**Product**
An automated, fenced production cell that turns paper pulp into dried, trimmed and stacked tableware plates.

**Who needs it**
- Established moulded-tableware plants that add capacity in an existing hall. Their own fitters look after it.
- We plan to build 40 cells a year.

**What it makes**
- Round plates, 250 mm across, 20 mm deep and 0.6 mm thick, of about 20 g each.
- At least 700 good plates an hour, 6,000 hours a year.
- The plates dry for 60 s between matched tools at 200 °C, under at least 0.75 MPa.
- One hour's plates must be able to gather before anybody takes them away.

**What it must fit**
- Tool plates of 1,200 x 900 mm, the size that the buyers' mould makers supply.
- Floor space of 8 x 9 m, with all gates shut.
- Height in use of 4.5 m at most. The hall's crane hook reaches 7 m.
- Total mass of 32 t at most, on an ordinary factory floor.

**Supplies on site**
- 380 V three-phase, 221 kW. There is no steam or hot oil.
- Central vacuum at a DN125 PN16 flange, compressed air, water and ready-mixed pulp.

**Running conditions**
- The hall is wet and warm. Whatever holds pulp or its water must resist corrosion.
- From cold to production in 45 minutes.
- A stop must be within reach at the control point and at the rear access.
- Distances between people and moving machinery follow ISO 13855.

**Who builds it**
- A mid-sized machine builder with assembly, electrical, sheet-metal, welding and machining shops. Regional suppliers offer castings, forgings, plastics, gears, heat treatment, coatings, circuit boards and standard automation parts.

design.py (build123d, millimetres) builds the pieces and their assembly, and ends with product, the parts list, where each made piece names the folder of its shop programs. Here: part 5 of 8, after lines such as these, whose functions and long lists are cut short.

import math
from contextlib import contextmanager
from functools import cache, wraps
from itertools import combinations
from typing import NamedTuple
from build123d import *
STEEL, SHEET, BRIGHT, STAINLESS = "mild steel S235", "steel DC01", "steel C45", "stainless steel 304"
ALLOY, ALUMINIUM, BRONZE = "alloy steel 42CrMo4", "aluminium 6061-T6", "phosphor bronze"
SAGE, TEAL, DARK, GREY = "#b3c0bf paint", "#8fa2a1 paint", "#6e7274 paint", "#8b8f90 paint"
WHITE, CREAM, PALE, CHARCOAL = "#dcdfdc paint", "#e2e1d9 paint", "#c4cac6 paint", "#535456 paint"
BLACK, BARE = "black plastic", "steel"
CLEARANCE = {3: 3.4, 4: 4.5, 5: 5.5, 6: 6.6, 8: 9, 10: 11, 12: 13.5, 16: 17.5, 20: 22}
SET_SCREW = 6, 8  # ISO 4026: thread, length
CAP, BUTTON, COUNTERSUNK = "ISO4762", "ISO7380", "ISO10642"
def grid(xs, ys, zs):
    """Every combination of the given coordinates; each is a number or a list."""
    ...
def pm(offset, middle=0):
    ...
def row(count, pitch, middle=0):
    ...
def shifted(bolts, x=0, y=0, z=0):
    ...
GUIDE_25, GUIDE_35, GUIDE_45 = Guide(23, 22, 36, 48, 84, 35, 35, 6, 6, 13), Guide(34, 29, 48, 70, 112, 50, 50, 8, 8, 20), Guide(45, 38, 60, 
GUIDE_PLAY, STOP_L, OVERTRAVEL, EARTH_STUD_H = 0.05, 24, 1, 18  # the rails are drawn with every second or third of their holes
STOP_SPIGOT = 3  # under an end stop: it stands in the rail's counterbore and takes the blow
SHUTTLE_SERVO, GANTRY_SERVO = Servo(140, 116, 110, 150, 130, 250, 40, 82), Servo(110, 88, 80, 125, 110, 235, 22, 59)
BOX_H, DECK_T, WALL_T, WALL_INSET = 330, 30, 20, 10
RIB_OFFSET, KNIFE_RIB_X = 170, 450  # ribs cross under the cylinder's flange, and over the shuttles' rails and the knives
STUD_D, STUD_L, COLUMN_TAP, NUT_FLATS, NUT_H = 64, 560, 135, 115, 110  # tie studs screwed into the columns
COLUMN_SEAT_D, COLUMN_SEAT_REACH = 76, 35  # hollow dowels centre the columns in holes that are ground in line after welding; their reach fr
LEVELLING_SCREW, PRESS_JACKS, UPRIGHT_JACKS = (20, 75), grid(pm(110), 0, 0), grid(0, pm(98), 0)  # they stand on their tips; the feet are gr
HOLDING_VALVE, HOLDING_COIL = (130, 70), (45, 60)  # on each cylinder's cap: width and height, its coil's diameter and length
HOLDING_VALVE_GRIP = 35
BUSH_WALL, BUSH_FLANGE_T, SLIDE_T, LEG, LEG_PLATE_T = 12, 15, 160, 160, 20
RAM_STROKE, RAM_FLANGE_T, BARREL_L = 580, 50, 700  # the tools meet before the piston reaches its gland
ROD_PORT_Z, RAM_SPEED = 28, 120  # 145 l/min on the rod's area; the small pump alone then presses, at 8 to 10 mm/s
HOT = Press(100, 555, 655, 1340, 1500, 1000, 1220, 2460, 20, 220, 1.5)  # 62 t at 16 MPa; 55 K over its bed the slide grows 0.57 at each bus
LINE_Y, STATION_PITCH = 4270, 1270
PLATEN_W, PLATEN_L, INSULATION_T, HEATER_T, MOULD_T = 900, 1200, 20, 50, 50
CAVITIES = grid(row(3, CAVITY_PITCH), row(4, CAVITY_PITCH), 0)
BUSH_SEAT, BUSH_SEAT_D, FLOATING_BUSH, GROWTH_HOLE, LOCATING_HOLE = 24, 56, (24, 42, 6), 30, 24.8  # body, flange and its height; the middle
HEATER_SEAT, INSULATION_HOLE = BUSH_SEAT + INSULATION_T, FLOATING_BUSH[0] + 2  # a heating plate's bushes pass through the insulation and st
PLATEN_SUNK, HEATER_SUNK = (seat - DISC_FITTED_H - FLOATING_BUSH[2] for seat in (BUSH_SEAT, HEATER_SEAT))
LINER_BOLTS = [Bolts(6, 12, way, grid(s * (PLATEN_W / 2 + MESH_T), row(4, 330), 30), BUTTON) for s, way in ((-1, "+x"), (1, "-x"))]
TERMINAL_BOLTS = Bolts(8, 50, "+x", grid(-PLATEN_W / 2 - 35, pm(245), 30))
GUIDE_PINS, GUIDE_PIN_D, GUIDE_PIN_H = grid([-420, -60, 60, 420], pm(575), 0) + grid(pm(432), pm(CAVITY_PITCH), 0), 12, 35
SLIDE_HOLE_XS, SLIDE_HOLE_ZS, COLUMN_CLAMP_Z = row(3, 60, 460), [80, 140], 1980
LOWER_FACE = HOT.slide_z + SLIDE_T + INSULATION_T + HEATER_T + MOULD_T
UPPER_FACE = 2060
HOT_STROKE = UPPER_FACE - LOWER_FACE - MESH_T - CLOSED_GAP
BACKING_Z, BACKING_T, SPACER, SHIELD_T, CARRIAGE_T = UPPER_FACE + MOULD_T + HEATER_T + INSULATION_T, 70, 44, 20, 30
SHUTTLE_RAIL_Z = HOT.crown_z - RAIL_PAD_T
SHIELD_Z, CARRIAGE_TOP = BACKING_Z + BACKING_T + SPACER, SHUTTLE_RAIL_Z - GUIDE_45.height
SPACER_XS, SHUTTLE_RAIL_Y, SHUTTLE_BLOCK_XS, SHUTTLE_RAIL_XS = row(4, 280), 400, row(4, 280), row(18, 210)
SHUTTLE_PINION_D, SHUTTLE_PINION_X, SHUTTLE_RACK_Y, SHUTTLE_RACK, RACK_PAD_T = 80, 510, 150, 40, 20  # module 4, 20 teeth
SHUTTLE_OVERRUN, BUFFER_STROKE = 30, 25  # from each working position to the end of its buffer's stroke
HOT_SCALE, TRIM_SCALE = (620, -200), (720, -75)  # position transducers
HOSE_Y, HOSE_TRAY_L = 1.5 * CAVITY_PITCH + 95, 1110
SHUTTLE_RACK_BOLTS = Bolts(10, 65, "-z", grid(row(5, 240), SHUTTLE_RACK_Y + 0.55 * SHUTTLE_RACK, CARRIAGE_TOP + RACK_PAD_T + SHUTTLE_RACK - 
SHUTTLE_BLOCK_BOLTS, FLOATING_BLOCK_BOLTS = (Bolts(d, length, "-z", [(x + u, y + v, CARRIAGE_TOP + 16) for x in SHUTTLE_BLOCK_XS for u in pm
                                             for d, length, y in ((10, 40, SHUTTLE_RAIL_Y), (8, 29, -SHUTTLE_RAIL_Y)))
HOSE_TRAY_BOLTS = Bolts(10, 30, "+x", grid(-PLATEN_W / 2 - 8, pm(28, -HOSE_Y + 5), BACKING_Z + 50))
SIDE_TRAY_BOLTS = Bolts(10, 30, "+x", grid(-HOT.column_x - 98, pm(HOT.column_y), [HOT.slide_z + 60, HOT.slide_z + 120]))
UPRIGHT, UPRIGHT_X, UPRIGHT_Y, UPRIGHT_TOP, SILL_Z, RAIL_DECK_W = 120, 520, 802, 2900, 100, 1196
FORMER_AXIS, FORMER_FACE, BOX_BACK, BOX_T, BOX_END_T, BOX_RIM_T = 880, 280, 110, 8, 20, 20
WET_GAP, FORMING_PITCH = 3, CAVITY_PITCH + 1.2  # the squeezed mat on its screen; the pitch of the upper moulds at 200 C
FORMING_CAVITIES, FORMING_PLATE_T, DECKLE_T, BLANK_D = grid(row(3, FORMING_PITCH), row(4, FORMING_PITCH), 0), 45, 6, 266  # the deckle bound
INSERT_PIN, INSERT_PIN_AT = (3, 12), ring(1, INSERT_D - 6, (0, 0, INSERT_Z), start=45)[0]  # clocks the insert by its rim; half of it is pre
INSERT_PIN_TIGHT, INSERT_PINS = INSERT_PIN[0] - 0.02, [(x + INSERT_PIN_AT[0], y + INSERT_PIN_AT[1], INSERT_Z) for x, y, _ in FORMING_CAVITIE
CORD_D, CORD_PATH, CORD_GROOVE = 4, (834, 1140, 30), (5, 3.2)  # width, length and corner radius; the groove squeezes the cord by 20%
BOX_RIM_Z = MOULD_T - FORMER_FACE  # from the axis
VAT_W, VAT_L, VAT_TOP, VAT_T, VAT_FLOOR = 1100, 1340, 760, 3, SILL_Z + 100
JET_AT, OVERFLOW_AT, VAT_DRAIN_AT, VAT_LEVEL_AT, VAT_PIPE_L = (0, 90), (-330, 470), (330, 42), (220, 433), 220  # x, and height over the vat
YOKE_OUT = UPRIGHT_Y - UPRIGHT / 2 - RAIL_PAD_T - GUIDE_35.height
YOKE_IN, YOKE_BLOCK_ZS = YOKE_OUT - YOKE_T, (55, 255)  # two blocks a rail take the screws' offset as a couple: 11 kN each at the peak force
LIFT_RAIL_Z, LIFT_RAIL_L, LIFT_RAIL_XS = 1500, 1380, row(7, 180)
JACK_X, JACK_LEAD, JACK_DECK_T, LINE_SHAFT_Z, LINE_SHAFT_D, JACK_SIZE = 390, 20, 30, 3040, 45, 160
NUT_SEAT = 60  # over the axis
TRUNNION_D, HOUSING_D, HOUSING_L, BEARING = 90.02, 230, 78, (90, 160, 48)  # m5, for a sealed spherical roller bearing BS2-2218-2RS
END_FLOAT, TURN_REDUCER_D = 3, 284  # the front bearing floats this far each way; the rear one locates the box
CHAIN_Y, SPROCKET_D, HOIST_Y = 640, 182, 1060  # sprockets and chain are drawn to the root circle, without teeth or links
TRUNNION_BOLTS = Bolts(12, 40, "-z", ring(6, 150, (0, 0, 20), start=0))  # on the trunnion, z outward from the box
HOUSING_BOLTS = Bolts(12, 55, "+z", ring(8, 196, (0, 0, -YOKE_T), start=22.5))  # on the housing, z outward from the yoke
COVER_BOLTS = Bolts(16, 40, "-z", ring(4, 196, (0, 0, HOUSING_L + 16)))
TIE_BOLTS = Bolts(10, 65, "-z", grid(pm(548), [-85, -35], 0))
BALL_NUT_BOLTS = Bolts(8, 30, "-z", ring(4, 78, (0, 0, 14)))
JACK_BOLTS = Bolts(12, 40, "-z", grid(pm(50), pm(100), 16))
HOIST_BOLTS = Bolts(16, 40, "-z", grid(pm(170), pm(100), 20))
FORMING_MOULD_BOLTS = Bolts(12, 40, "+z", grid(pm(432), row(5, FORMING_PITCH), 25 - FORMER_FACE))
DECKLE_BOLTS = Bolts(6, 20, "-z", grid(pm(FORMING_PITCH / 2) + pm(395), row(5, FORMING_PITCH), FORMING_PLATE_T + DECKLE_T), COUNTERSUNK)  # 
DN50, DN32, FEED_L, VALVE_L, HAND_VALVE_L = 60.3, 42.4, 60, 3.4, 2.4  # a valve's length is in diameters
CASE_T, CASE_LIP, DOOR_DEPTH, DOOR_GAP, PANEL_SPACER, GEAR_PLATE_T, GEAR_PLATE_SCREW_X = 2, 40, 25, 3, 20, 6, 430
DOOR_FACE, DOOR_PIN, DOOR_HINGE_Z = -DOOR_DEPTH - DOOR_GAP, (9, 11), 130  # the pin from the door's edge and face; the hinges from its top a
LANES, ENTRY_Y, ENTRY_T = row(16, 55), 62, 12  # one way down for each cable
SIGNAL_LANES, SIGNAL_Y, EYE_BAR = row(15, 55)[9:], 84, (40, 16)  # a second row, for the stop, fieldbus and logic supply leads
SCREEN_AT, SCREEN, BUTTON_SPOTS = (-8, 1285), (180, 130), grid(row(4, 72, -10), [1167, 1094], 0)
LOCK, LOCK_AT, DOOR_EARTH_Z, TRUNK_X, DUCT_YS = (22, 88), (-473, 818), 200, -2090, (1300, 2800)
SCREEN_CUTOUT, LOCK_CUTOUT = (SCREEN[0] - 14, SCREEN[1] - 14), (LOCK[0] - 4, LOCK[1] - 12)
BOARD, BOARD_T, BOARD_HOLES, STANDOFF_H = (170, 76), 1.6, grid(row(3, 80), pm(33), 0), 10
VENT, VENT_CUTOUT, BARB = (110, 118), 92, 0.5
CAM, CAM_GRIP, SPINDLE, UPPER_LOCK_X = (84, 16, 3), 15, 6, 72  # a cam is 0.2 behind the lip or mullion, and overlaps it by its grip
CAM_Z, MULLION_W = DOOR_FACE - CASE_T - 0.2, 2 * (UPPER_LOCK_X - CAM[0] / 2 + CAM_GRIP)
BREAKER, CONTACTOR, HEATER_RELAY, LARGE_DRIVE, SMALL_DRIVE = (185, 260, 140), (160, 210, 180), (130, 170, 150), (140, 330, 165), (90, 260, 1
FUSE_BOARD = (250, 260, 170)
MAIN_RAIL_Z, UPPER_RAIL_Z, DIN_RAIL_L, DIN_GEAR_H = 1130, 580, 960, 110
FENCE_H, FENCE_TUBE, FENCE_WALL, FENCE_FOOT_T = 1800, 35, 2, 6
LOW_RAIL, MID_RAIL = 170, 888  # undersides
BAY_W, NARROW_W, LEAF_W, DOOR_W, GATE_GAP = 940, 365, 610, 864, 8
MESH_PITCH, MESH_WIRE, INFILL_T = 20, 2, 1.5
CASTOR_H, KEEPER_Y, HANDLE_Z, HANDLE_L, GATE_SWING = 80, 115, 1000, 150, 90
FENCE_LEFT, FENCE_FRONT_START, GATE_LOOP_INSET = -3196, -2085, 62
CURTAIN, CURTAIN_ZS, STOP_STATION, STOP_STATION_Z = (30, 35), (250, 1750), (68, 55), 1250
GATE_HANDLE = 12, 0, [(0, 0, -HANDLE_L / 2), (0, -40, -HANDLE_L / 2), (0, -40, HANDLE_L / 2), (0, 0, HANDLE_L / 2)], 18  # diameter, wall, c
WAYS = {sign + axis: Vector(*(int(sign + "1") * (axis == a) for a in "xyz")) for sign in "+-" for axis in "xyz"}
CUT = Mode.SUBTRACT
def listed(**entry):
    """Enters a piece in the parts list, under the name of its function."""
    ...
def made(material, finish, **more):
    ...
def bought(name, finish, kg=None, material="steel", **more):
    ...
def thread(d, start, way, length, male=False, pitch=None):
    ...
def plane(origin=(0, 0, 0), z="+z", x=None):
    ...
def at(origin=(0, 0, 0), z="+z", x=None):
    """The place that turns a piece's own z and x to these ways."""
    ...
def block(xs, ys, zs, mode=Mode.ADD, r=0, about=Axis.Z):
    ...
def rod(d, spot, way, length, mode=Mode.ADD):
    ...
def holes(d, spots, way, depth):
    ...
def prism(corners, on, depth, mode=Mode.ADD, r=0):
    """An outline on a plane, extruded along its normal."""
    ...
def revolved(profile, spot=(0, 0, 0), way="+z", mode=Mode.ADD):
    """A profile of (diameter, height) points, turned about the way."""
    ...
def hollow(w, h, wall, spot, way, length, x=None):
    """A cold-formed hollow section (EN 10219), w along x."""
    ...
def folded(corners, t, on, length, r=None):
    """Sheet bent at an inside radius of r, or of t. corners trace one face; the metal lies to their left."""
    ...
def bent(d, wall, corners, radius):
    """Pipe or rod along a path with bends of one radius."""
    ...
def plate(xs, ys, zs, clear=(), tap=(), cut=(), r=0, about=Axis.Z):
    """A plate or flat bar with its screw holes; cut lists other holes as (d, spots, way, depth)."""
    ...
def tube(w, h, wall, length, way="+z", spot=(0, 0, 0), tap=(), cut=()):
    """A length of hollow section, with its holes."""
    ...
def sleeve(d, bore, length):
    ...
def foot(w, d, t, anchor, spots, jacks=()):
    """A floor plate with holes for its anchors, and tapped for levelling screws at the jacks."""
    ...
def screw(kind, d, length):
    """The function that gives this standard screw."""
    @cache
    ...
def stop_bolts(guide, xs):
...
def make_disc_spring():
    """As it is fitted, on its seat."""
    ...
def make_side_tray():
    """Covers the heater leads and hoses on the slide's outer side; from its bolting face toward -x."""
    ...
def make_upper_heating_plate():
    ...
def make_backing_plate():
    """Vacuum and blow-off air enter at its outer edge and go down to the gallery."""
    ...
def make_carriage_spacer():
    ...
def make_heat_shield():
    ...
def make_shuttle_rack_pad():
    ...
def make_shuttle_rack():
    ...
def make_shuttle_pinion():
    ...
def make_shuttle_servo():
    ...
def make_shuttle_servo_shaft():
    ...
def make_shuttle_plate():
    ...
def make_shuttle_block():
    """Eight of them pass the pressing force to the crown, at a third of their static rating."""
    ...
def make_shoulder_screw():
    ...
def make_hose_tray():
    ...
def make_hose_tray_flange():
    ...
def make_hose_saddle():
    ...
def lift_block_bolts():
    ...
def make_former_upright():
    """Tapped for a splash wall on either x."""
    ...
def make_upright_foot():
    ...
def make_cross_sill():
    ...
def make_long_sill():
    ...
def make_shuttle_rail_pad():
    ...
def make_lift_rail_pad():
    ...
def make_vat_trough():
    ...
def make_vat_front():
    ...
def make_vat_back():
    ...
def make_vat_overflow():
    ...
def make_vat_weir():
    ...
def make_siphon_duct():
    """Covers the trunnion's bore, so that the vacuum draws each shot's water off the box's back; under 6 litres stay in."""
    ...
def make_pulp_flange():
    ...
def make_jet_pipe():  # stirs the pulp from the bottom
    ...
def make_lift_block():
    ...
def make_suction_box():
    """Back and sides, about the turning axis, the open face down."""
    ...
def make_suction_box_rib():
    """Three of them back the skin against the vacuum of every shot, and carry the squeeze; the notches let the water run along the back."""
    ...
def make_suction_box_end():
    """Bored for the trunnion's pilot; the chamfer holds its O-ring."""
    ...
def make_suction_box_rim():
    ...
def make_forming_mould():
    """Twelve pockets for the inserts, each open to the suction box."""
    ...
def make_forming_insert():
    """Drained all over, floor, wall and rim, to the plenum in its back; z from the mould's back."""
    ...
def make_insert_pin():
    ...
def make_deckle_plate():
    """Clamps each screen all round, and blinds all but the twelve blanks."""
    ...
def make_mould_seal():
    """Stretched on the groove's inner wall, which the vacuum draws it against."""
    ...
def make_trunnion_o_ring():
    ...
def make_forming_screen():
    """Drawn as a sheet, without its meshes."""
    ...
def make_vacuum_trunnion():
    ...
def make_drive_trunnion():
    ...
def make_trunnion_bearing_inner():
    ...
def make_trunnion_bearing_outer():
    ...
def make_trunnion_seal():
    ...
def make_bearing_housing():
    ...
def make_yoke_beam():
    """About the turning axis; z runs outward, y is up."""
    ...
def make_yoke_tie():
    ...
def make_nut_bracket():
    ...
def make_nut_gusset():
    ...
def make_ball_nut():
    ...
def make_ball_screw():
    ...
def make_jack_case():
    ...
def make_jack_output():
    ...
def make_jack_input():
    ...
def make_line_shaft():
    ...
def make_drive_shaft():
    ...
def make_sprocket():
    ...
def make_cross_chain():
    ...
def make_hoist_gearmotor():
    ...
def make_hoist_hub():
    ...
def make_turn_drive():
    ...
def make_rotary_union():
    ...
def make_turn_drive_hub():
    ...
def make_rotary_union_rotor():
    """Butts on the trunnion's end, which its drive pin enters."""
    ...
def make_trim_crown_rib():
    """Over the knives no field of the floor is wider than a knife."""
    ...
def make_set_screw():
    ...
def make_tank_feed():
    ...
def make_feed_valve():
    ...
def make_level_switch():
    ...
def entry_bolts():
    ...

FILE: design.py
CONCEALED_HINGE = "concealed weld-on cabinet hinge with 90 degree stop"


@bought(CONCEALED_HINGE, "zinc steel", 0.08, STEEL)
def make_door_hinge_arm():
    """About the pin, the door's edge toward +x."""
    back = -DOOR_FACE - DOOR_PIN[1]
    with BuildPart() as part:
        for zs in ((-25, -10), (10, 25)):
            rod(11, (0, 0, zs[0]), "+z", 15)
            block((-24, 0), 6, zs)
        block((-28, -20), (-3, back), 50)
        rod(6, (0, 0, -25), "+z", 50)
    return part.part


@bought(CONCEALED_HINGE, "zinc steel", 0.02, STEEL)
def make_door_hinge_eye():
    with BuildPart() as part:
        rod(11, (0, 0, -9.9), "+z", 19.8)
        block((-7, 4), (CASE_T - DOOR_PIN[1], 0), 19.8)
        holes(6.1, [(0, 0, -10)], "+z", 20)
    return part.part


def panel_device(face, body, depth, proud):
    """Stands proud of the sheet on z = 0; its body fills the cut-out and reaches inward."""
    block(*face, (0, proud), r=3)
    block(*body, (-depth, 0))


def spring_clips(body):
    """Two barbs that catch behind the sheet."""
    for side in (-1, 1):
        edge = side * body[0] / 2
        prism([(edge - side, -CASE_T), (edge + side * BARB, -CASE_T), (edge, -CASE_T - 5), (edge - side, -CASE_T - 5)], plane((0, 0.3 * body[1], 0), "-y"), 0.6 * body[1])


CABINET_LOCK = "quarter-turn cabinet lock with keyed handle, snap-in, with spring clips"

@bought(CABINET_LOCK, BLACK, 0.06, "PA6-GF30")
def make_cabinet_lock():
    """Its pocket stops the handle's lug after a quarter turn."""
    with BuildPart() as part:
        panel_device(LOCK, LOCK_CUTOUT, 22, 3)
        spring_clips(LOCK_CUTOUT)
        holes(10.1, [(0, 0, 3)], "-z", 25)
        block((-1.5, 7.7), (-1.5, 7.7), (-18, -10), CUT)
    return part.part


@bought(CABINET_LOCK, BLACK, 0.05, "zinc", threads=[thread(4, (0, 0, CAM_Z - CAM[2] + 0.2), "+z", 12)])
def make_lock_handle():
    with BuildPart() as part:
        block(14, 68, (3.1, 7), r=4)
        rod(10, (0, 0, 3.1), "-z", 3.1 - CAM_Z)
        block((0, 7.5), 3, (-17.9, -10.1))
        block(SPINDLE, SPINDLE, (CAM_Z - CAM[2] + 0.2, CAM_Z))
        holes(4, [(0, 0, CAM_Z - CAM[2] + 0.2)], "+z", 12)
    return part.part


@made(STEEL, "zinc steel")
def make_lock_cam():
    """Balanced, so that it stays as it is turned."""
    with BuildPart() as part:
        block(*CAM[:2], (CAM_Z - CAM[2], CAM_Z), r=6)
        block(SPINDLE + 0.3, SPINDLE + 0.3, (CAM_Z - CAM[2], CAM_Z), CUT)
    return part.part


@bought("7 inch touch panel 24 V 8 W, with spring clips", BLACK, 0.7, "ABS")
def make_touch_screen():
    with BuildPart() as part:
        panel_device(SCREEN, SCREEN_CUTOUT, 40, 6)
        spring_clips(SCREEN_CUTOUT)
        block(154, 100, (5, 6), CUT)
    return part.part


def door_button(head):
    with BuildPart() as part:
        revolved([(0, -45), (14, -45), (14, -14), (16, -14), (16, 0), (21, 0), (21, 6), (14, 8), (head, 9), (head, 12), (0, 13)])
    return part.part


@bought("push button 16 mm, 24 V", BLACK, 0.02, "PA6", threads=[thread(16, (0, 0, 0), "-z", 14, male=True, pitch=1)])
def make_push_button():
    return door_button(15)


@bought("latching emergency stop button 16 mm, two channels, 24 V", "#5a1a16 plastic", 0.025, "PA6", threads=[thread(16, (0, 0, 0), "-z", 14, male=True, pitch=1)])
def make_stop_button():
    return door_button(24)


@bought("ring nut M16 x 1 of a push button", BLACK, 0.001, "PA6", threads=[thread(16, (0, 0, 0), "+z", 6, pitch=1)])
def make_button_nut():
    return sleeve(22, 16, 6)


@bought("filter fan 24 V 18 W, 170 m3/h through its filter, with louvred grille and spring clips", BLACK, 0.35, "ABS")
def make_filter_fan():
    with BuildPart() as part:
        panel_device(VENT, (VENT_CUTOUT, VENT_CUTOUT), 40, 6)
        spring_clips((VENT_CUTOUT, VENT_CUTOUT))
        holes(84, [(0, 0, -40)], "+z", 42)
        for y in row(8, 11):
            block(82, pm(2.5, y), (1, 6), CUT)
    return part.part


@bought("cable entry frame with twenty-two split grommets, strain relief and brass M4 inserts", BLACK, 0.9, "PA6-GF30", threads=[thread(4, (x, y, CASE_T), "+z", ENTRY_T) for x, y, _ in entry_bolts().spots])
def make_cable_entry():
    with BuildPart() as part:
        block(940, pm(42, ENTRY_Y), (CASE_T, CASE_T + ENTRY_T), r=8)
        holes(30, grid(LANES, ENTRY_Y, 0), "+z", 20)
        holes(58, [(LANES[1], ENTRY_Y, 0)], "+z", 20)
        holes(12, grid(SIGNAL_LANES, SIGNAL_Y, 0), "+z", 20)
        holes(4, entry_bolts().spots, "+z", 20)
    return part.part


def switchgear(size, fins=0):
    """Its back on z = 0, a lug above and below, and a row of terminals at the bottom of its front."""
    w, h, d = size
    with BuildPart() as part:
        block(w, h, (0, d), r=4)
        block(0.6 * w, h + 44, (0, 4), r=4)
        block(w - 16, (-h / 2, 30 - h / 2), (d - 35, d), CUT)
        block(0.4 * w, (0, 0.3 * h), (d, d + 5))
        for x in row(fins, (w - 10) / (fins or 1)):
            block(pm(4, x), h, (8, 0.35 * d), CUT)
        holes(CLEARANCE[6], grid(0, pm(h / 2 + 10), 0), "+z", 4)
    return part.part


@bought("moulded case circuit breaker and isolator 380 V 400 A, lockable", "#3c3e40 plastic", 6, "PA6-GF30")
def make_main_breaker():
    return switchgear(BREAKER)


@bought("safety contactor 380 V 400 A, coil 24 V, mirror contacts", "#77797b plastic", 8, "PA6-GF30")
def make_contactor():
    return switchgear(CONTACTOR)


@bought("busbar fuse board 380 V 400 A, ten three-pole ways: five of 80 A, two of 35 A, three of 20 A", "#3c3e40 plastic", 7, "PA6-GF30")
def make_fuse_board():
    return switchgear(FUSE_BOARD)


@bought("three-phase solid-state relay 380 V 100 A with fuses and over-temperature cut-out, on its heat sink", "#3c3e40 plastic", 3, ALUMINIUM)
def make_heater_relay():
    return switchgear(HEATER_RELAY, 6)


@bought("servo drive 380 V 11 kW, 24 A, 60 A peak, with safe torque off and brake output", "#55585a plastic", 8, ALUMINIUM)
def make_large_drive():
    return switchgear(LARGE_DRIVE, 7)


@bought("servo drive 380 V 4 kW, 11 A, 32 A peak, with safe torque off and brake output", "#55585a plastic", 3.5, ALUMINIUM)
def make_small_drive():
    return switchgear(SMALL_DRIVE, 4)


@bought("top-hat rail EN 60715 35 x 7.5, 960 long", "zinc steel", 0.3, STEEL)
def make_din_rail():
    half = [(13.5, 0), (13.5, 6.5), (17.5, 6.5), (17.5, 7.5), (12.5, 7.5), (12.5, 1)]
    with BuildPart() as part:
        prism(half + [(-y, z) for y, z in reversed(half)], plane((-DIN_RAIL_L / 2, 0, 0), "+x"), DIN_RAIL_L)
        holes(CLEARANCE[4], grid(row(3, 440), 0, 0), "+z", 1)
    return part.part


def rail_gear(w, d, modules):
    """Clips over the lips of a 35 mm rail that lies on z = 0."""
    with BuildPart() as part:
        block(w, DIN_GEAR_H, (4, d - 20))
        block(w, 60, (4, d))
        block(w, 35, (6.5, 7.5), CUT)
        block(w, 35 - 2 * BARB, (4, 7.5), CUT)
        for x in row(modules - 1, w / modules):
            block(pm(0.5, x), DIN_GEAR_H, (d - 22, d), CUT)
    return part.part


@bought("bank of eight three-pole breakers and motor starters 380 V, 6 to 63 A, with rail clips", "#d5d6d2 plastic", 3, "PA6")
def make_branch_breakers():
    return rail_gear(430, 75, 8)


@bought("current-limiting breaker 380 V 6 A, 50 kA, with rail clips", "#d5d6d2 plastic", 0.35, "PA6")
def make_control_breaker():
    return rail_gear(44, 90, 1)


@bought("PLC 24 V with fieldbus, thermocouple, SSI, analogue and digital modules, with rail clips", "#3c3e40 plastic", 1.2, "PC-ABS")
def make_plc():
    return rail_gear(200, 100, 5)


@bought("fieldbus I/O station 24 V with SSI, analogue and digital modules, with rail clips", "#3c3e40 plastic", 0.8, "PC-ABS")
def make_remote_io():
    return rail_gear(150, 90, 4)


@bought("two-channel safety relay 24 V, with monitored reset, instant and delayed outputs, with rail clips", "#d9b820 plastic", 0.3, "PA6")
def make_safety_relay():
    return rail_gear(45, 115, 2)


@bought("earth terminal block, 12 ways, with rail clips", "#93a05a plastic", 0.25, "PA6")
def make_earth_block():
    return rail_gear(36, 60, 3)


@bought("power supply 380 V to 24 V 20 A, with rail clips", "aluminium", 1.5, ALUMINIUM)
def make_power_supply():
    return rail_gear(110, 125, 1)


@made("FR4", "#1d6b3a plastic")
def make_valve_board():
    """Eight low-side switches for 24 V solenoid valves."""
    return plate(*BOARD, (0, BOARD_T), cut=[(3.2, BOARD_HOLES, "+z", BOARD_T)], r=3)


@listed(bought=f"STANDOFF M3x{STANDOFF_H + GEAR_PLATE_T}")
def make_standoff():
    return sleeve(4.2, 3, STANDOFF_H + GEAR_PLATE_T)


@made(SHEET, GREY)
def make_floor_duct():
    length = DUCT_YS[1] - DUCT_YS[0]
    with BuildPart() as part:
        folded([(-230, 0), (-195, 0), (-195, 46), (195, 46), (195, 0), (230, 0)], 2, plane((0, length, 0), "-y"), length)
        holes(CLEARANCE[10], grid(pm(214), row(3, 650, length / 2), 0), "+z", 2)
    return part.part


# ================================================================ Guard fence
def stile(bottom):
    """An upright, mitred at the top toward +x."""
    with BuildPart() as part:
        hollow(FENCE_TUBE, FENCE_TUBE, FENCE_WALL, (0, 0, 0), "+z", FENCE_H - bottom)
        top, half = FENCE_H - bottom, FENCE_TUBE / 2
        prism([(-half - 1, top + 1), (half + 1, top - FENCE_TUBE - 1), (half + 1, top + 1)], plane((0, FENCE_TUBE, 0), "-y"), 2 * FENCE_TUBE, CUT)
    return part.part


def top_rail(width, square_start=False):
    """Mitred to both stiles of its bay, or butted against a corner stile."""
    with BuildPart() as part:
        start, half = FENCE_TUBE * square_start, FENCE_TUBE / 2
        hollow(FENCE_TUBE, FENCE_TUBE, FENCE_WALL, (start, 0, 0), "+x", width - start)
        for end, inward in [(width, -1)] + [(0, 1)] * (not square_start):
            prism([(end - inward, half + 1), (end + inward * (FENCE_TUBE + 1), -half - 1), (end - inward, -half - 1)], plane((0, FENCE_TUBE, 0), "-y"), 2 * FENCE_TUBE, CUT)
    return part.part


def cross_rail(width):
    return tube(FENCE_TUBE, FENCE_TUBE, FENCE_WALL, width - 2 * FENCE_TUBE, "+x")


def infill(width):
    return plate((0, width - 2 * FENCE_TUBE), INFILL_T, (0, MID_RAIL - LOW_RAIL - FENCE_TUBE))


def mesh(width):
    """Two layers of crossing wires."""
    w, h = width - 2 * FENCE_TUBE, FENCE_H - MID_RAIL - 2 * FENCE_TUBE
    upright, level = Solid.make_box(MESH_WIRE, MESH_WIRE, h), Solid.make_box(w, MESH_WIRE, MESH_WIRE)
    return Compound([Pos(x, 0, 0) * upright for x in row(w // MESH_PITCH - 1, MESH_PITCH, (w - MESH_WIRE) / 2)]
                    + [Pos(0, -MESH_WIRE, z) * level for z in row(h // MESH_PITCH - 1, MESH_PITCH, (h - MESH_WIRE) / 2)])


@made(STEEL, GREY)
def make_fence_post():
    return stile(FENCE_FOOT_T)


@made(STEEL, GREY)
def make_hinge_stile():
    return stile(LOW_RAIL)


@made(STEEL, GREY)
def make_castor_stile():
    return stile(CASTOR_H)


@made(STEEL, GREY)
def make_gate_jamb():
    return tube(FENCE_TUBE, FENCE_TUBE, FENCE_WALL, FENCE_H - LOW_RAIL)


@made(STEEL, GREY)
def make_bay_top_rail():
    return top_rail(BAY_W)


@made(STEEL, GREY)
def make_corner_top_rail():
    return top_rail(BAY_W, square_start=True)


@made(STEEL, GREY)
def make_narrow_top_rail():
    return top_rail(NARROW_W)


@made(STEEL, GREY)
def make_leaf_top_rail():
    return top_rail(LEAF_W)


@made(STEEL, GREY)
def make_door_top_rail():
    return top_rail(DOOR_W)


@made(STEEL, GREY)
def make_bay_rail():
    return cross_rail(BAY_W)


@made(STEEL, GREY)
def make_narrow_rail():
    return cross_rail(NARROW_W)


@made(STEEL, GREY)
def make_leaf_rail():
    return cross_rail(LEAF_W)


@made(STEEL, GREY)
def make_door_rail():
    return cross_rail(DOOR_W)


@made(SHEET, WHITE)
def make_bay_infill():
    return infill(BAY_W)


@made(SHEET, WHITE)
def make_narrow_infill():
    return infill(NARROW_W)


@made(SHEET, WHITE)
def make_leaf_infill():
    return infill(LEAF_W)


@made(SHEET, WHITE)
def make_door_infill():
    return infill(DOOR_W)


@bought("welded wire mesh 20 x 20 x 2, 870 x 842", GREY, 1.9, STEEL)
def make_bay_mesh():
    return mesh(BAY_W)


@bought("welded wire mesh 20 x 20 x 2, 295 x 842", GREY, 0.65, STEEL)
def make_narrow_mesh():
    return mesh(NARROW_W)


@bought("welded wire mesh 20 x 20 x 2, 540 x 842", GREY, 1.2, STEEL)
def make_leaf_mesh():
    return mesh(LEAF_W)


@bought("welded wire mesh 20 x 20 x 2, 794 x 842", GREY, 1.75, STEEL)
def make_door_mesh():
    return mesh(DOOR_W)


@made(STEEL, GREY)
def make_fence_foot():
    return foot(120, 110, FENCE_FOOT_T, 10, grid(pm(42), pm(37), 0))


@made(STEEL, GREY)
def make_double_foot():
    return foot(220, 110, FENCE_FOOT_T, 10, grid(pm(88), pm(37), 0))


@made(STEEL, GREY)
def make_gate_handle():
    return bent(*GATE_HANDLE)


@bought("weld-on detent hinge 100 mm with 90 degree stop", GREY, 0.2, STEEL)
def make_hinge_pin_leaf():
    with BuildPart() as part:
        block((-34, -9), (4, 8), 100)
        for zs in ((-50, -25), (25, 50)):
            rod(15, (0, 0, zs[0]), "+z", 25)
            block((-10, 0), (2, 7.5), zs)
            block((0, 4), (-16, 0), zs)
        block((0, 4), (-16, -9), 100)
        rod(8, (0, 0, -50), "+z", 100)
    return part.part


@bought("weld-on detent hinge 100 mm with 90 degree stop", GREY, 0.1, STEEL)
def make_hinge_eye_leaf():
    with BuildPart() as part:
        rod(15, (0, 0, -24.9), "+z", 49.8)
        block((2, 34), (4, 8), 49.8)
        holes(8.1, [(0, 0, -25)], "+z", 50)
    return part.part


@bought("swivel castor 50 mm with total brake, weld-on plate", DARK, 0.3, STEEL)
def make_castor():
    with BuildPart() as part:
        block(FENCE_TUBE, FENCE_TUBE, (CASTOR_H - 4, CASTOR_H), r=4)
        rod(32, (0, 0, CASTOR_H - 16), "+z", 12)
        prism([(-18, 64), (18, 64), (26, 20), (10, 16), (-18, 50)], plane((0, 16, 0), "-y"), 32, r=3)
        block(80, 26, (0, 58), CUT)
        rod(50, (16, -11, 25), "+y", 22)
        rod(8, (16, -19, 25), "+y", 38)
    return part.part


@bought("magnetic guard lock 500 N with two-channel sensor, 24 V, on its weld-on floor post", GREY, 1.6, STEEL)
def make_gate_lock():
    """Stands inside the closing stile, stops it and holds it shut; y = 0 is the middle of the fence."""
    with BuildPart() as part:
        block(30, (80, 100), (FENCE_FOOT_T, 230), r=3)
        block(30, (FENCE_TUBE / 2, 90), (175, 230), r=3, about=Axis.Y)
        rod(12, (0, GATE_LOOP_INSET, 175), "-z", 14)
    return part.part


@bought("safety light curtain type 4, 24 V, 1,500 high, 30 mm resolution, 10 m range: one of the pair, sender and two-channel receiver, on weld-on swivel brackets", GREY, 2.2, STEEL)
def make_light_curtain():
    """About its middle, behind a post whose face is y = 0; its window looks along +x."""
    (w, deep), (low, high) = CURTAIN, pm((CURTAIN_ZS[1] - CURTAIN_ZS[0]) / 2)
    with BuildPart() as part:
        block(w, (6, 6 + deep), (low, high), r=4)
        block((w / 2 - 1, w), (14, deep - 2), (low + 20, high - 20), CUT)
        for z in (low + 100, high - 100):
            block(26, (0, 8), pm(20, z))
    return part.part


@bought("emergency stop station, latching 40 mm mushroom, two channels, 24 V, on its weld-on bracket", GREY, 0.4, STEEL)
def make_stop_station():
    size, deep = STOP_STATION
    with BuildPart() as part:
        block(26, (0, 4), size)
        block(size, (4, deep), size, r=6, about=Axis.Y)
        revolved([(0, 0), (28, 0), (28, 14), (40, 16), (40, 24), (30, 29), (0, 30)], (0, deep, 0), "+y")
    return part.part


# ================================================================ Assembly, in the order of building
PLACES, BOXES, BODIES, JOINS, MOUNTED = {}, {}, {"frame": []}, [], []
STEPS, JOINTS, COUPLES, DRIVES, STOPS, CABLES, TOOLS = [[]], [], [], [], [], [], []


@cache
def box_of(make):
    return make().bounding_box()


class Site:
    """The datum of a unit and the body that it belongs to. Ways name the side that a piece comes from."""

    def __init__(self, place=Location(), body="frame"):
        self.place, self.body = place, body
        BODIES.setdefault(body, [])

    def on(self, body=None, place=Location()):
        return Site(self.place * place, body or self.body)

    def point(self, *xyz):
        return [round(v, 3) for v in (self.place * Pos(*xyz)).position]

    def way(self, way):
        return [round(b - a, 6) for a, b in zip(self.place.position, (self.place * Pos(WAYS[way] if isinstance(way, str) else way)).position)]

    def add(self, make, *places):
        names = []
        for place in places or [Location()]:
            place = self.place * (place if isinstance(place, Location) else Pos(place))
            PLACES.setdefault(make.title, []).append(place * make())
            names.append(f"{make.title}-{len(PLACES[make.title])}")
            box = box_of(make)
            corners = [tuple((place * Pos(c)).position) for c in grid(*zip(box.min, box.max))]
            BOXES[names[-1]] = [(min(v), max(v)) for v in zip(*corners)]
        BODIES[self.body] += names
        return names

    def step(self, names, way, travel=None, **more):
        way = self.way(way)
        own = max(sum(abs(w) * (b - a) for w, (a, b) in zip(way, BOXES[name])) for name in names)
        STEPS[-1].append({"put": list(names), "from": way, "travel": round(travel or own + 10), **more})
        return names

    def put(self, make, way, *places, travel=None, singly=False):
        names = self.add(make, *places)
        for batch in [[name] for name in names] if singly else [names]:
            self.step(batch, way, travel)
        return names

    def reach(self, make, moves, *places):
        """Comes in round a corner; the moves lead from its place outward."""
        STEPS[-1].append({"put": self.add(make, *places), "path": [self.way(move) for move in moves]})

    def anchor(self, make, *places):
        """Floor plates, held by anchors in the concrete."""
        MOUNTED.extend(names := self.put(make, "+z", *places))
        return names

    def bolt(self, *sets, places=(Location(),), sunk=0, singly=False):
        """The places lie alike; sunk is the depth of the counterbores."""
        for bolts in sets:
            back = -WAYS[bolts.way]
            spots = [place * at(spot, {"+": "-", "-": "+"}[bolts.way[0]] + bolts.way[1]) for place in places for spot in bolts.spots]
            self.put(screw(bolts.kind, bolts.d, bolts.length), (places[0] * Pos(back)).position - places[0].position, *spots, travel=bolts.length + sunk + 2, singly=singly)

    def bolt_round(self, bolts, outward):
        """Screws round a foot or flange on z, whose body overhangs them: they come in from the side."""
        for x, y, z in bolts.spots:
            self.reach(screw(bolts.kind, bolts.d, bolts.length), [(0, 0, bolts.length + 2), Vector(x, y).normalized() * outward], (x, y, z))

    @contextmanager
    def aside(self, name, way, travel, last=None):
        """What is put inside this block is built on the bench, and then comes in as one; last is a short move that ends its way in."""
        STEPS.append([])
        yield
        steps = STEPS.pop()
        entry = {"path": [self.way(-Vector(last)), self.way(WAYS[way] * travel)]} if last else {"from": self.way(way), "travel": travel}
        STEPS[-1] += [{"group": name, "steps": steps}, {"put": ["@" + name], **entry}]

    def joint(self, name, kind, moves, spot, way, limits=None, **more):
        JOINTS.append({"name": name, "type": kind, "on": self.body, "moves": moves, "at": self.point(*spot), "axis": self.way(way), **({"range": list(limits)} if limits else {}), **more})

    def via(self, *corners):
        """A stretch of cable that is fast to this body, from corner to corner."""
        return self, [Vector(c) for c in corners]


def copies_of(make):
    return [f"{make.title}-{k + 1}" for k in range(len(PLACES[make.title]))]


def touch(a, b):
    shared = sorted(min(p[1], q[1]) - max(p[0], q[0]) for p, q in zip(BOXES[a], BOXES[b]))
    return shared[0] > -0.3 and shared[1] > 1


def join(how, these, those=None):
    """Joins each pair that touches: among these, or between these and those."""
    pairs = combinations(these, 2) if those is None else ((a, b) for a in these for b in those)
    JOINS.extend([a, b, how] for a, b in pairs if touch(a, b))


def weld(these, those=None):
    join("weld", these, those)


def drive(joint, parts, rated, peak, speed, brake=True):
    DRIVES.append({"joint": joint, "by": parts, "rated": rated, "peak": peak, "speed": speed, "brake": brake})


def geared(follows, driver, ratio, between):
    COUPLES.append({"follows": follows, "drive": driver, "ratio": ratio, "between": between, "unit": True})


def cable(d, finish, *stretches, r=None):
    """Bent at r, or 3.5 diameters, where there is room; it hangs free between its stretches."""
    through = []
    for site, corners in stretches:
        legs = [b - a for a, b in zip(corners, corners[1:])]
        ways, last = [leg.normalized() for leg in legs], len(legs) - 1
        room = [leg.length * (0.98 if k in (0, last) else 0.49) for k, leg in enumerate(legs)]
        points = [(corners[0], ways[0])]
        for k, (a, b) in enumerate(zip(ways, ways[1:])):
            back = min((r or 3.5 * d) * math.tan(math.radians(max(a.get_angle(b), 5)) / 2), room[k], room[k + 1])
            points += [(corners[k + 1] - a * back, a), (corners[k + 1] + b * back, b)]
        through += [[site.body, site.point(*spot), site.way(way)] for spot, way in points + [(corners[-1], ways[-1])]]
    CABLES.append({"d": d, "finish": finish, "through": through})


def fit_stop(rail, piece, guide, length, x):
    """Set into a counterbore of the rail that the site stands on, and screwed down through it; the first one slides there from the rail's end."""
    if x > 0:
        rail.put(piece, "+z", (x, 0, 0))
    else:
        rail.reach(piece, [(0, 0, STOP_SPIGOT + 0.5), (-length / 2 - x - box_of(piece).size.X, 0, 0)], Pos(x, 0, 0) * HALF_TURN)
    rail.bolt(stop_bolts(guide, [x]))


def fit_pinion(flange, piece, servo, width):
    """Slid onto the shaft of the gearbox whose flange the site stands on, flush with its end, and locked by its set screws."""
    end = flange.on(place=Pos(0, 0, -servo.shaft_l))
    gear = end.put(piece, "-z")
    for tip, way, wall in hub_screws(width, servo.shaft):
        end.put(make_set_screw, way, at(tip, way) * Pos(0, 0, SET_SCREW[1]), travel=wall + 2)
    return gear


def earth(site, way, spot, onto):
    """A stud of its own for the earth wire. Gives the spot where the wire leaves its lug."""
    weld(site.put(make_earth_stud, way, at(spot, way)), onto)
    return site.point(*(Vector(spot) + WAYS[way] * EARTH_STUD_H))


EARTHS, VALVES = {}, {}
FLOOR, HALF_TURN = Site(), Rot(0, 0, 180)


def build_box(site, press, z, decks, walls, cross_y=RIB_OFFSET, lines=(RIB_OFFSET,), outer_rib=None):
    """A bed or crown: the grid of ribs is welded to both decks from the open sides, then the long walls to decks and ribs, and the cross walls close it."""
    lower = site.put(decks[0], "+z", (0, 0, z))
    inside = site.on(place=Pos(0, 0, z + DECK_T))
    weld(inside.put(make_stud_sleeve, "+z", *columns(press)), lower)
    x, y = press.deck_w / 2 - WALL_INSET, press.deck_d / 2 - WALL_INSET
    ribs = inside.put(walls[1], "+z", *[Pos(a + WALL_T / 2, 0, 0) * Rot(0, 0, 90) for line in lines for a in pm(line)])
    ribs += inside.put(make_inner_rib, "+z", *grid(0, pm(cross_y), 0))
    if outer_rib:
        middles = [s * (a + b) / 2 for a, b in zip(lines, [*lines[1:], x - WALL_T / 2]) for s in (-1, 1)]
        ribs += inside.put(outer_rib, "+z", *grid(middles, pm(cross_y), 0))
    upper = site.put(decks[1], "+z", (0, 0, z + BOX_H - DECK_T))
    outer = inside.put(walls[0], "-y", Pos(0, -y, 0), travel=50) + inside.put(walls[0], "+y", Pos(0, y, 0) * HALF_TURN, travel=50)
    outer += inside.put(walls[2], "+x", Pos(x, 0, 0) * Rot(0, 0, 90), travel=50) + inside.put(walls[2], "-x", Pos(WALL_T - x, 0, 0) * Rot(0, 0, 90), travel=50)
    weld(ribs + outer + lower + upper)
    return lower, outer, upper


def fit_levelling_screws(site, feet, jacks):
    site.put(screw(CAP, *LEVELLING_SCREW), "+z", *[(x + u, y + v, LEVELLING_SCREW[1]) for x, y, _ in feet for u, v, _ in jacks], travel=LEG_PLATE_T + 2)


def build_press_base(name, site, press, leg, decks, walls, barrel, ram, column_piece):
    """Legs, bed, cylinder and columns. Gives the bed's walls, the two parts of the cylinder, and the columns."""
    spots = grid(pm(press.column_x - 200), pm(press.column_y - 60), 0)
    feet = site.anchor(make_press_foot, *spots)
    fit_levelling_screws(site, spots, PRESS_JACKS)
    legs = site.on(place=Pos(0, 0, LEG_PLATE_T)).put(leg, "+z", *spots)
    with site.aside(name + " bed", "+z", 400):
        lower, outer, _ = build_box(site, press, press.bed_top - BOX_H, decks, walls)
    weld(legs, feet + lower)
    top = Pos(0, 0, press.bed_top)
    ported = top * Rot(0, 0, -site.place.orientation.Z)
    with site.aside(name + " cylinder", "+z", BARREL_L + 120):
        cylinder = site.step(site.add(barrel, ported) + site.on(name).add(ram, top), "+z")
        site.put(make_holding_valve, "-z", ported * Pos(0, 0, -BARREL_L))
        site.bolt(CAP_BOLTS, places=[ported], sunk=HOLDING_VALVE[1] - HOLDING_VALVE_GRIP)
    site.bolt(cylinder_bolts(press, press.bed_top))
    if press.collar:
        site.put(make_column_collar, "+z", *columns(press, press.bed_top), travel=150)
    posts, nut_z = [], press.bed_top - BOX_H - NUT_H
    for k, (x, y, _) in enumerate(columns(press), 1):
        with site.aside(f"{name} column {k}", "+z", STUD_L):
            post = site.put(column_piece, "+z", (x, y, press.bed_top + press.collar))
            join("press", site.put(make_column_dowel, "-z", at((x, y, press.bed_top + COLUMN_SEAT_REACH), "-z")), post)
            join("press", site.put(make_column_dowel, "+z", (x, y, press.crown_z - COLUMN_SEAT_REACH)), post)
            site.put(make_tie_stud, "-z", (x, y, nut_z), travel=200)
        posts += post
    site.put(make_column_nut, "-z", *columns(press, nut_z))
    return outer, cylinder, posts


def fit_slide(site, slide, press, piece, bush, scale):
    names = slide.put(piece, "+z", (0, 0, press.slide_z), travel=press.crown_z + DECK_T - press.slide_z + 10)
    slide.bolt(ram_bolts(press.slide_z))
    slide.put(bush, "+z", *columns(press, press.slide_z + SLIDE_T), travel=press.crown_z + DECK_T - press.slide_z + 10)
    slide.bolt(bush_bolts(press, press.slide_z))
    site.put(make_position_scale, "+z", (*scale, press.bed_top), travel=30)
    weld(slide.put(make_scale_magnet, "+y" if press is HOT else "+x", Pos(*scale, press.slide_z - 8) * Rot(0, 0, 90)), names)
    return names


def fit_crown(name, site, press, decks, walls):
    site.put(make_tie_stud, "+z", *columns(press, press.crown_z + BOX_H + NUT_H - STUD_L), travel=200)
    if press.collar:
        site.put(make_column_collar, "+z", *[Pos(c) * Rot(180, 0, 0) for c in columns(press, press.crown_z)], travel=STUD_L)
    with site.aside(name + " crown", "+z", STUD_L):
        if press is HOT:
            crown = build_box(site, press, press.crown_z, decks, walls, cross_y=SHUTTLE_RAIL_Y, outer_rib=make_hot_rib)
            weld(site.put(make_shuttle_rail_pad, "-z", *grid(CROWN_RAIL_XS[0] - DECK_RAIL_XS[0], pm(SHUTTLE_RAIL_Y), SHUTTLE_RAIL_Z)), crown[0])
        else:
            crown = build_box(site, press, press.crown_z, decks, walls, lines=(RIB_OFFSET, KNIFE_RIB_X), outer_rib=make_trim_crown_rib)
    site.put(make_column_nut, "+z", *columns(press, press.crown_z + BOX_H))
    return crown


def fit_floating(site, bolts):
    back = "+z" if bolts.way == "-z" else "-z"
    tops = [at(spot, back) for spot in bolts.spots]
    site.put(make_disc_spring, back, *[top * Pos(0, 0, PLATEN_SUNK - BUSH_SEAT) for top in tops], travel=HEATER_SEAT + 5)
    site.put(make_floating_bush, back, *tops, travel=HEATER_T + INSULATION_T + 5)
    site.bolt(bolts, sunk=HEATER_SUNK)

def build_hot_press(side, site):
    """Up-stroking; the outer side of the line is toward the site's -x."""
    name, walls = side + " press", (make_hot_long_wall, make_hot_cross_wall, make_hot_cross_wall)
    _, cylinder, posts = build_press_base(name, site, HOT, make_hot_press_leg, [make_hot_bed_deck] * 2, walls, make_hot_cylinder_barrel, make_hot_cylinder_ram, make_hot_column)
    slide, top = site.on(name), HOT.slide_z + SLIDE_T
    fit_slide(site, slide, HOT, make_hot_slide, make_hot_guide_bush, HOT_SCALE)
    slide.put(make_hose_tail, "-z", *[at((x, y, HOT.slide_z), "-z") for x, y, _ in LOWER_PORTS], travel=25)
    slide.put(make_insulation_board, "+z", (0, 0, top))
    slide.put(make_heating_plate, "+z", (0, 0, top + INSULATION_T))
    fit_floating(slide, LOWER_HEATER_BOLTS)
    slide.put(make_heater_bank, "+z", (0, 0, top + INSULATION_T))
    slide.bolt(shifted(TERMINAL_BOLTS, z=top + INSULATION_T), sunk=10)
    mould = slide.put(make_lower_mould, "+z", (0, 0, LOWER_FACE - MOULD_T))
    fit_floating(slide, LOWER_MOULD_BOLTS)
    join("press", slide.put(make_mould_pin, "+z", *[(x, y, LOWER_FACE - 25) for x, y, _ in GUIDE_PINS]), mould)
    slide.put(make_mould_liner, "+z", (0, 0, LOWER_FACE - MOULD_T))
    slide.bolt(*[shifted(bolts, z=LOWER_FACE - MOULD_T) for bolts in LINER_BOLTS])
    slide.put(make_side_tray, "-x", (-HOT.column_x - 95, 0, HOT.slide_z))
    slide.bolt(SIDE_TRAY_BOLTS)
    join("clamp", site.put(make_column_clamp, "+z", (HOT.column_x, HOT.column_y * (1 if side == "right" else -1), COLUMN_CLAMP_Z), travel=HOT.crown_z - COLUMN_CLAMP_Z), posts)
    crown = fit_crown(name, site, HOT, [make_hot_crown_deck] * 2, walls)
    site.joint(name, "slide", name, (0, 0, HOT.slide_z), "+z", (0, HOT_STROKE))
    drive(name, cylinder, 608000, 798000, RAM_SPEED)  # its brake is the holding valve on the cylinder's cap
    return crown


def build_shuttle(side, site, front):
    """The upper mould on its carriage, run onto the rails from the end of the line; front is the sign of the site's y toward the arm."""
    name = side + " shuttle"
    shuttle, flip = site.on(name), Rot(180, 0, 0)
    with site.aside(name, "-x", 1500):
        parts = shuttle.put(make_backing_plate, "+z", (0, 0, BACKING_Z))
        parts += shuttle.put(make_carriage_spacer, "+z", *grid(SPACER_XS, 0, BACKING_Z + BACKING_T))
        parts += shuttle.put(make_heat_shield, "+z", (0, 0, SHIELD_Z))
        parts += shuttle.put(make_carriage_spacer, "+z", *grid(SPACER_XS, 0, SHIELD_Z + SHIELD_T))
        parts += shuttle.put(make_shuttle_plate, "+z", (0, 0, CARRIAGE_TOP))
        weld(parts)
        shuttle.put(make_shuttle_block, "+z", *[Pos(spot) * flip for spot in grid(SHUTTLE_BLOCK_XS, pm(SHUTTLE_RAIL_Y), SHUTTLE_RAIL_Z)])
        shuttle.bolt(SHUTTLE_BLOCK_BOLTS)
        shuttle.put(make_shoulder_screw, "+z", *FLOATING_BLOCK_BOLTS.spots, travel=FLOATING_BLOCK_BOLTS.length + 2)
        shuttle.put(make_shuttle_rack_pad, "+z", (0, SHUTTLE_RACK_Y + SHUTTLE_RACK / 2, CARRIAGE_TOP))
        toothed = shuttle.put(make_shuttle_rack, "+z", (0, SHUTTLE_RACK_Y, CARRIAGE_TOP + RACK_PAD_T))
        shuttle.bolt(SHUTTLE_RACK_BOLTS)
        shuttle.put(make_insulation_board, "-z", Pos(0, 0, BACKING_Z) * flip)
        shuttle.put(make_upper_heating_plate, "-z", Pos(0, 0, BACKING_Z - INSULATION_T) * flip)
        fit_floating(shuttle, UPPER_HEATER_BOLTS)
        shuttle.put(make_heater_bank, "-z", Pos(0, 0, BACKING_Z - INSULATION_T) * flip)
        shuttle.bolt(TERMINAL_BOLTS, places=[Pos(0, 0, BACKING_Z - INSULATION_T) * flip], sunk=10)
        with site.aside(side + " upper mould", "-z", 100):
            shuttle.put(make_upper_mould, "+z", (0, 0, UPPER_FACE))
            shuttle.put(make_mould_core, "-z", *[(x, y, UPPER_FACE) for x, y, _ in CAVITIES])
            shuttle.bolt(core_bolts(UPPER_FACE))
        fit_floating(shuttle, UPPER_MOULD_BOLTS)
        shuttle.put(make_hose_tail, "-x", *[at((-PLATEN_W / 2, y, BACKING_Z + 35), "-x") for _, y, _ in VACUUM_PORTS])
        tray = shuttle.on(place=Pos(-PLATEN_W / 2, front * (HOSE_Y - 5), BACKING_Z))
        with site.aside(side + " hose tray", "-x", 100):
            flange = tray.put(make_hose_tray_flange, "+z")
            channel = tray.put(make_hose_tray, "-x", (-8, 0, -20))
            weld(channel, flange + tray.put(make_hose_saddle, "+z", (-600, 0, -17)))
        shuttle.bolt(HOSE_TRAY_BOLTS._replace(spots=[(x, -front * y, z) for x, y, z in HOSE_TRAY_BOLTS.spots]))
    axis = (STATION_PITCH - SHUTTLE_PINION_X, SHUTTLE_RACK_Y - SHUTTLE_PINION_D / 2)
    seat, wheel = Pos(*axis, HOT.crown_z + DECK_T), site.on(side + " shuttle pinion")
    with site.aside(side + " shuttle drive", "+z", 120):
        motor = site.step(site.add(make_shuttle_servo, seat) + wheel.add(make_shuttle_servo_shaft, seat), "+z")
        gear = fit_pinion(wheel.on(place=seat), make_shuttle_pinion, SHUTTLE_SERVO, SHUTTLE_RACK)
    site.on(place=seat).bolt_round(servo_bolts(SHUTTLE_SERVO, 10, 40), 28)
    site.joint(name, "slide", name, (0, 0, CARRIAGE_TOP), "+x", (-SHUTTLE_OVERRUN, STATION_PITCH + SHUTTLE_OVERRUN))
    site.joint(wheel.body, "hinge", wheel.body, (*axis, CARRIAGE_TOP), "-z")
    geared(wheel.body, name, math.degrees(2 / SHUTTLE_PINION_D), gear + toothed)
    drive(name, motor, 3400, 9000, 800)


LINE = FLOOR.on(place=Pos(0, LINE_Y, 0))
PRESSES = {"left": LINE.on(place=Pos(-STATION_PITCH, 0, 0)), "right": LINE.on(place=HALF_TURN * Pos(-STATION_PITCH, 0, 0))}

LIFT_RAILS = [at((x, s * (YOKE_OUT + GUIDE_35.height), LIFT_RAIL_Z), way, "+z") for x in pm(UPRIGHT_X) for s, way in ((-1, "+y"), (1, "-y"))]


def build_former_frame():
    spots = grid(pm(UPRIGHT_X), pm(UPRIGHT_Y), 0)
    with LINE.aside("former frame", "+z", 3000):
        feet = LINE.anchor(make_upright_foot, *spots)
        fit_levelling_screws(LINE, spots, UPRIGHT_JACKS)
        uprights = LINE.put(make_former_upright, "+z", *[Pos(x, y, LEG_PLATE_T) * Rot(0, 0, 180 * (y < 0)) for x, y, _ in spots])
        sills = LINE.put(make_long_sill, "+z", *grid(pm(UPRIGHT_X - UPRIGHT / 2 + 50), UPRIGHT / 2 - UPRIGHT_Y, SILL_Z + 50))
        ties = LINE.put(make_cross_sill, "+z", *grid(UPRIGHT / 2 - UPRIGHT_X, pm(UPRIGHT_Y), SILL_Z + 50))
        weld(uprights, feet + sills + ties)
        weld(uprights, [LINE.on(place=rail).put(make_lift_rail_pad, "+z", at(z="-z"), travel=50)[0] for rail in LIFT_RAILS])
        weld(sills, LINE.put(make_cross_sill, "+z", *grid(UPRIGHT / 2 - UPRIGHT_X, pm(225), SILL_Z + 50)))
        vat = LINE.on(place=Pos(0, 0, VAT_FLOOR))
        with LINE.aside("vat", "+z", 2800):
            trough = vat.put(make_vat_trough, "+z")
            front = vat.put(make_vat_front, "-y", (0, -VAT_L / 2 - VAT_T, 0))
            back = vat.put(make_vat_back, "+y", (0, VAT_L / 2, 0))
            jet, overflow, drain, level = (at((x, VAT_L / 2, z), "+y") for x, z in (JET_AT, OVERFLOW_AT, VAT_DRAIN_AT, VAT_LEVEL_AT))
            pipes = vat.put(make_jet_pipe, "+y", jet * Pos(0, 0, -VAT_L)) + vat.put(make_vat_overflow, "+y", overflow)
            outlet = vat.put(make_tank_feed, "+y", drain)
            weld(trough, front + back)
            weld(pipes, back + vat.put(make_pulp_flange, "+y", *[place * Pos(0, 0, VAT_PIPE_L - 15) for place in (jet, overflow)]))
            weld(outlet, back + vat.put(make_feed_valve, "+y", at((VAT_DRAIN_AT[0], VAT_L / 2 + FEED_L, VAT_DRAIN_AT[1]), "+y", "+z")))
            weld(vat.put(make_level_switch, "+y", level * Pos(0, 0, VAT_T)), back)
            weld(vat.put(make_vat_weir, "+z", Pos(OVERFLOW_AT[0], VAT_L / 2, VAT_T) * HALF_TURN), trough + back)
        weld(trough, sills)  # with 309L filler, as wherever stainless meets mild steel
    return uprights


def build_forming_head(lift, turn):
    """The suction box in its yoke, built on the bench."""
    box = turn.put(make_suction_box_rim, "+z")
    rim, duct = box[:], turn.put(make_siphon_duct, "+z", (0, BOX_END_T - PLATEN_L / 2, BOX_RIM_Z + BOX_RIM_T))
    box += turn.put(make_suction_box_rib, "+z", *grid(0, row(3, FORMING_PITCH), 0)) + turn.put(make_suction_box, "+z")
    ends = [at((0, -PLATEN_L / 2, 0), "-y"), HALF_TURN * at((0, -PLATEN_L / 2, 0), "-y")]
    walls = turn.put(make_suction_box_end, "+z", *ends)
    weld(box + walls)
    weld(duct, rim + walls)
    face = Pos(0, 0, BOX_RIM_Z) * Rot(180, 0, 0)
    turn.put(make_mould_seal, "-z", face * Pos(0, 0, CORD_GROOVE[1] / 2))
    mould = turn.put(make_forming_mould, "-z", face)
    turn.bolt(FORMING_MOULD_BOLTS, sunk=20)
    join("press", turn.put(make_insert_pin, "-z", *[face * Pos(x, y, z - INSERT_PIN[1] / 2) for x, y, z in INSERT_PINS], travel=MOULD_T), mould)
    for piece in (make_forming_insert, make_forming_screen):
        turn.put(piece, "-z", *[face * Pos(spot) for spot in FORMING_CAVITIES], travel=MOULD_T)
    turn.put(make_deckle_plate, "-z", face)
    turn.bolt(DECKLE_BOLTS, places=[face])
    fittings = (("front", make_vacuum_trunnion, END_FLOAT, make_rotary_union, make_rotary_union_rotor), ("rear", make_drive_trunnion, 0, make_turn_drive, make_turn_drive_hub))
    for end, (which, shaft_piece, end_float, case, hub) in zip(ends, fittings):
        turn.on(place=end).put(make_trunnion_o_ring, "+z", (0, 0, -0.4 * CORD_D))
        shaft = turn.on(place=end).put(shaft_piece, "+z")
        turn.on(place=end).bolt(TRUNNION_BOLTS)
        outward = end * Pos(0, 0, YOKE_OUT - PLATEN_L / 2)
        yoke, inner = lift.on(place=outward), turn.on(place=outward)
        with yoke.aside(which + " yoke beam", "+z", 300):
            beam = yoke.put(make_yoke_beam, "+z")
            seats = [at((x, NUT_SEAT, UPRIGHT_Y - YOKE_OUT), "+y", "-x") for x in pm(JACK_X)]
            brackets = yoke.put(make_nut_bracket, "+z", *seats)
            weld(beam + brackets + yoke.put(make_nut_gusset, "+z", *[seat * Pos(x, YOKE_OUT - UPRIGHT_Y, -30) for seat in seats for x in pm(48)]))
            housing = yoke.put(make_bearing_housing, "+z")
            join("press", yoke.put(make_trunnion_seal, "+z", (0, 0, 4), travel=80), housing)
            yoke.bolt(HOUSING_BOLTS)
            yoke.put(make_lift_block, "+z", *[at((x, z, GUIDE_35.height), "-z", "+y") for x in pm(UPRIGHT_X) for z in YOKE_BLOCK_ZS])
            yoke.bolt(lift_block_bolts())
        seat = Pos(0, 0, HOUSING_L - BEARING[2] - 8 + end_float)
        rings = yoke.step(yoke.add(make_trunnion_bearing_outer, seat) + inner.add(make_trunnion_bearing_inner, seat), "+z", 220)
        unit = yoke.step(yoke.add(case) + inner.add(hub, (0, 0, end_float)), "+z", 220)
        join("press", shaft, rings[1:] + unit[1:])
        yoke.bolt(COVER_BOLTS)
    for x, way in ((-548, "-x"), (548, "+x")):
        lift.put(make_yoke_tie, way, (x, 0, 0))
    for end in ends:
        lift.on(place=end * Pos(0, 0, YOKE_OUT - PLATEN_L / 2)).bolt(TIE_BOLTS)
    return unit


def build_hoist(lift):
    """One gearmotor turns two line shafts, chained together, and they turn four ball screws."""
    deck = Pos(0, 0, UPRIGHT_TOP + JACK_DECK_T)
    shafts = {}
    for side, x in (("left", -JACK_X), ("right", JACK_X)):
        shaft, inputs, outputs = LINE.on(side + " line shaft"), [], []
        for end, y in (("front", -UPRIGHT_Y), ("rear", UPRIGHT_Y)):
            spindle = LINE.on(f"{side} {end} ball screw", Pos(x, y, 0))
            pair = LINE.step(spindle.add(make_ball_screw) + lift.add(make_ball_nut, (x, y, NUT_SEAT)), "+z", 2300)
            lift.bolt(BALL_NUT_BOLTS, places=[Pos(x, y, NUT_SEAT)])
            jack = LINE.step(LINE.add(make_jack_case, deck * Pos(x, y, 0)) + spindle.add(make_jack_output, deck) + shaft.add(make_jack_input, deck * Pos(x, y, 0)), "+z")
            LINE.bolt(JACK_BOLTS, places=[deck * Pos(x, y, 0)])
            join("press", pair[:1], jack[1:2])
            LINE.joint(spindle.body, "hinge", spindle.body, (x, y, UPRIGHT_TOP), "-z")
            geared(spindle.body, "former lift", 360 / JACK_LEAD, pair)
            inputs, outputs = inputs + jack[2:], outputs + jack[1:2]
        LINE.joint(shaft.body, "hinge", shaft.body, (x, 0, LINE_SHAFT_Z), "+y")
        shafts[side] = inputs, outputs
    geared("right line shaft", "right rear ball screw", 1, [shafts["right"][0][1], shafts["right"][1][1]])
    wheels = [LINE.on(side + " line shaft").put(make_sprocket, "+z", at((x, CHAIN_Y, LINE_SHAFT_Z), "+y"))[0] for side, x in (("left", -JACK_X), ("right", JACK_X))]
    chain = LINE.add(make_cross_chain, (0, CHAIN_Y, LINE_SHAFT_Z))
    STEPS[-1].append({"put": chain, "in_place": "wound"})  # laid round open, and closed by its connecting link
    for side, x, piece, wheel in (("left", -JACK_X, make_line_shaft, wheels[0]), ("right", JACK_X, make_drive_shaft, wheels[1])):
        join("press", LINE.on(side + " line shaft").put(piece, "-y", at((x, -UPRIGHT_Y - 100, LINE_SHAFT_Z), "+y")), shafts[side][0] + [wheel])
    # The gearmotor goes onto the drive shaft last, from the rear, pushed by its hub while the shaft's front end is backed; its feet are bolted where the shaft puts them.
    place = deck * Pos(JACK_X, HOIST_Y, 0)
    motor = LINE.step(LINE.add(make_hoist_gearmotor, place) + LINE.on("right line shaft").add(make_hoist_hub, place), "+y", 320)
    join("press", copies_of(make_drive_shaft), motor[1:])
    LINE.bolt(HOIST_BOLTS, places=[place])
    COUPLES.append({"follows": "left line shaft", "drive": "right line shaft", "between": wheels, "belt": chain[0]})
    drive("former lift", motor, 47000, 117000, 200)
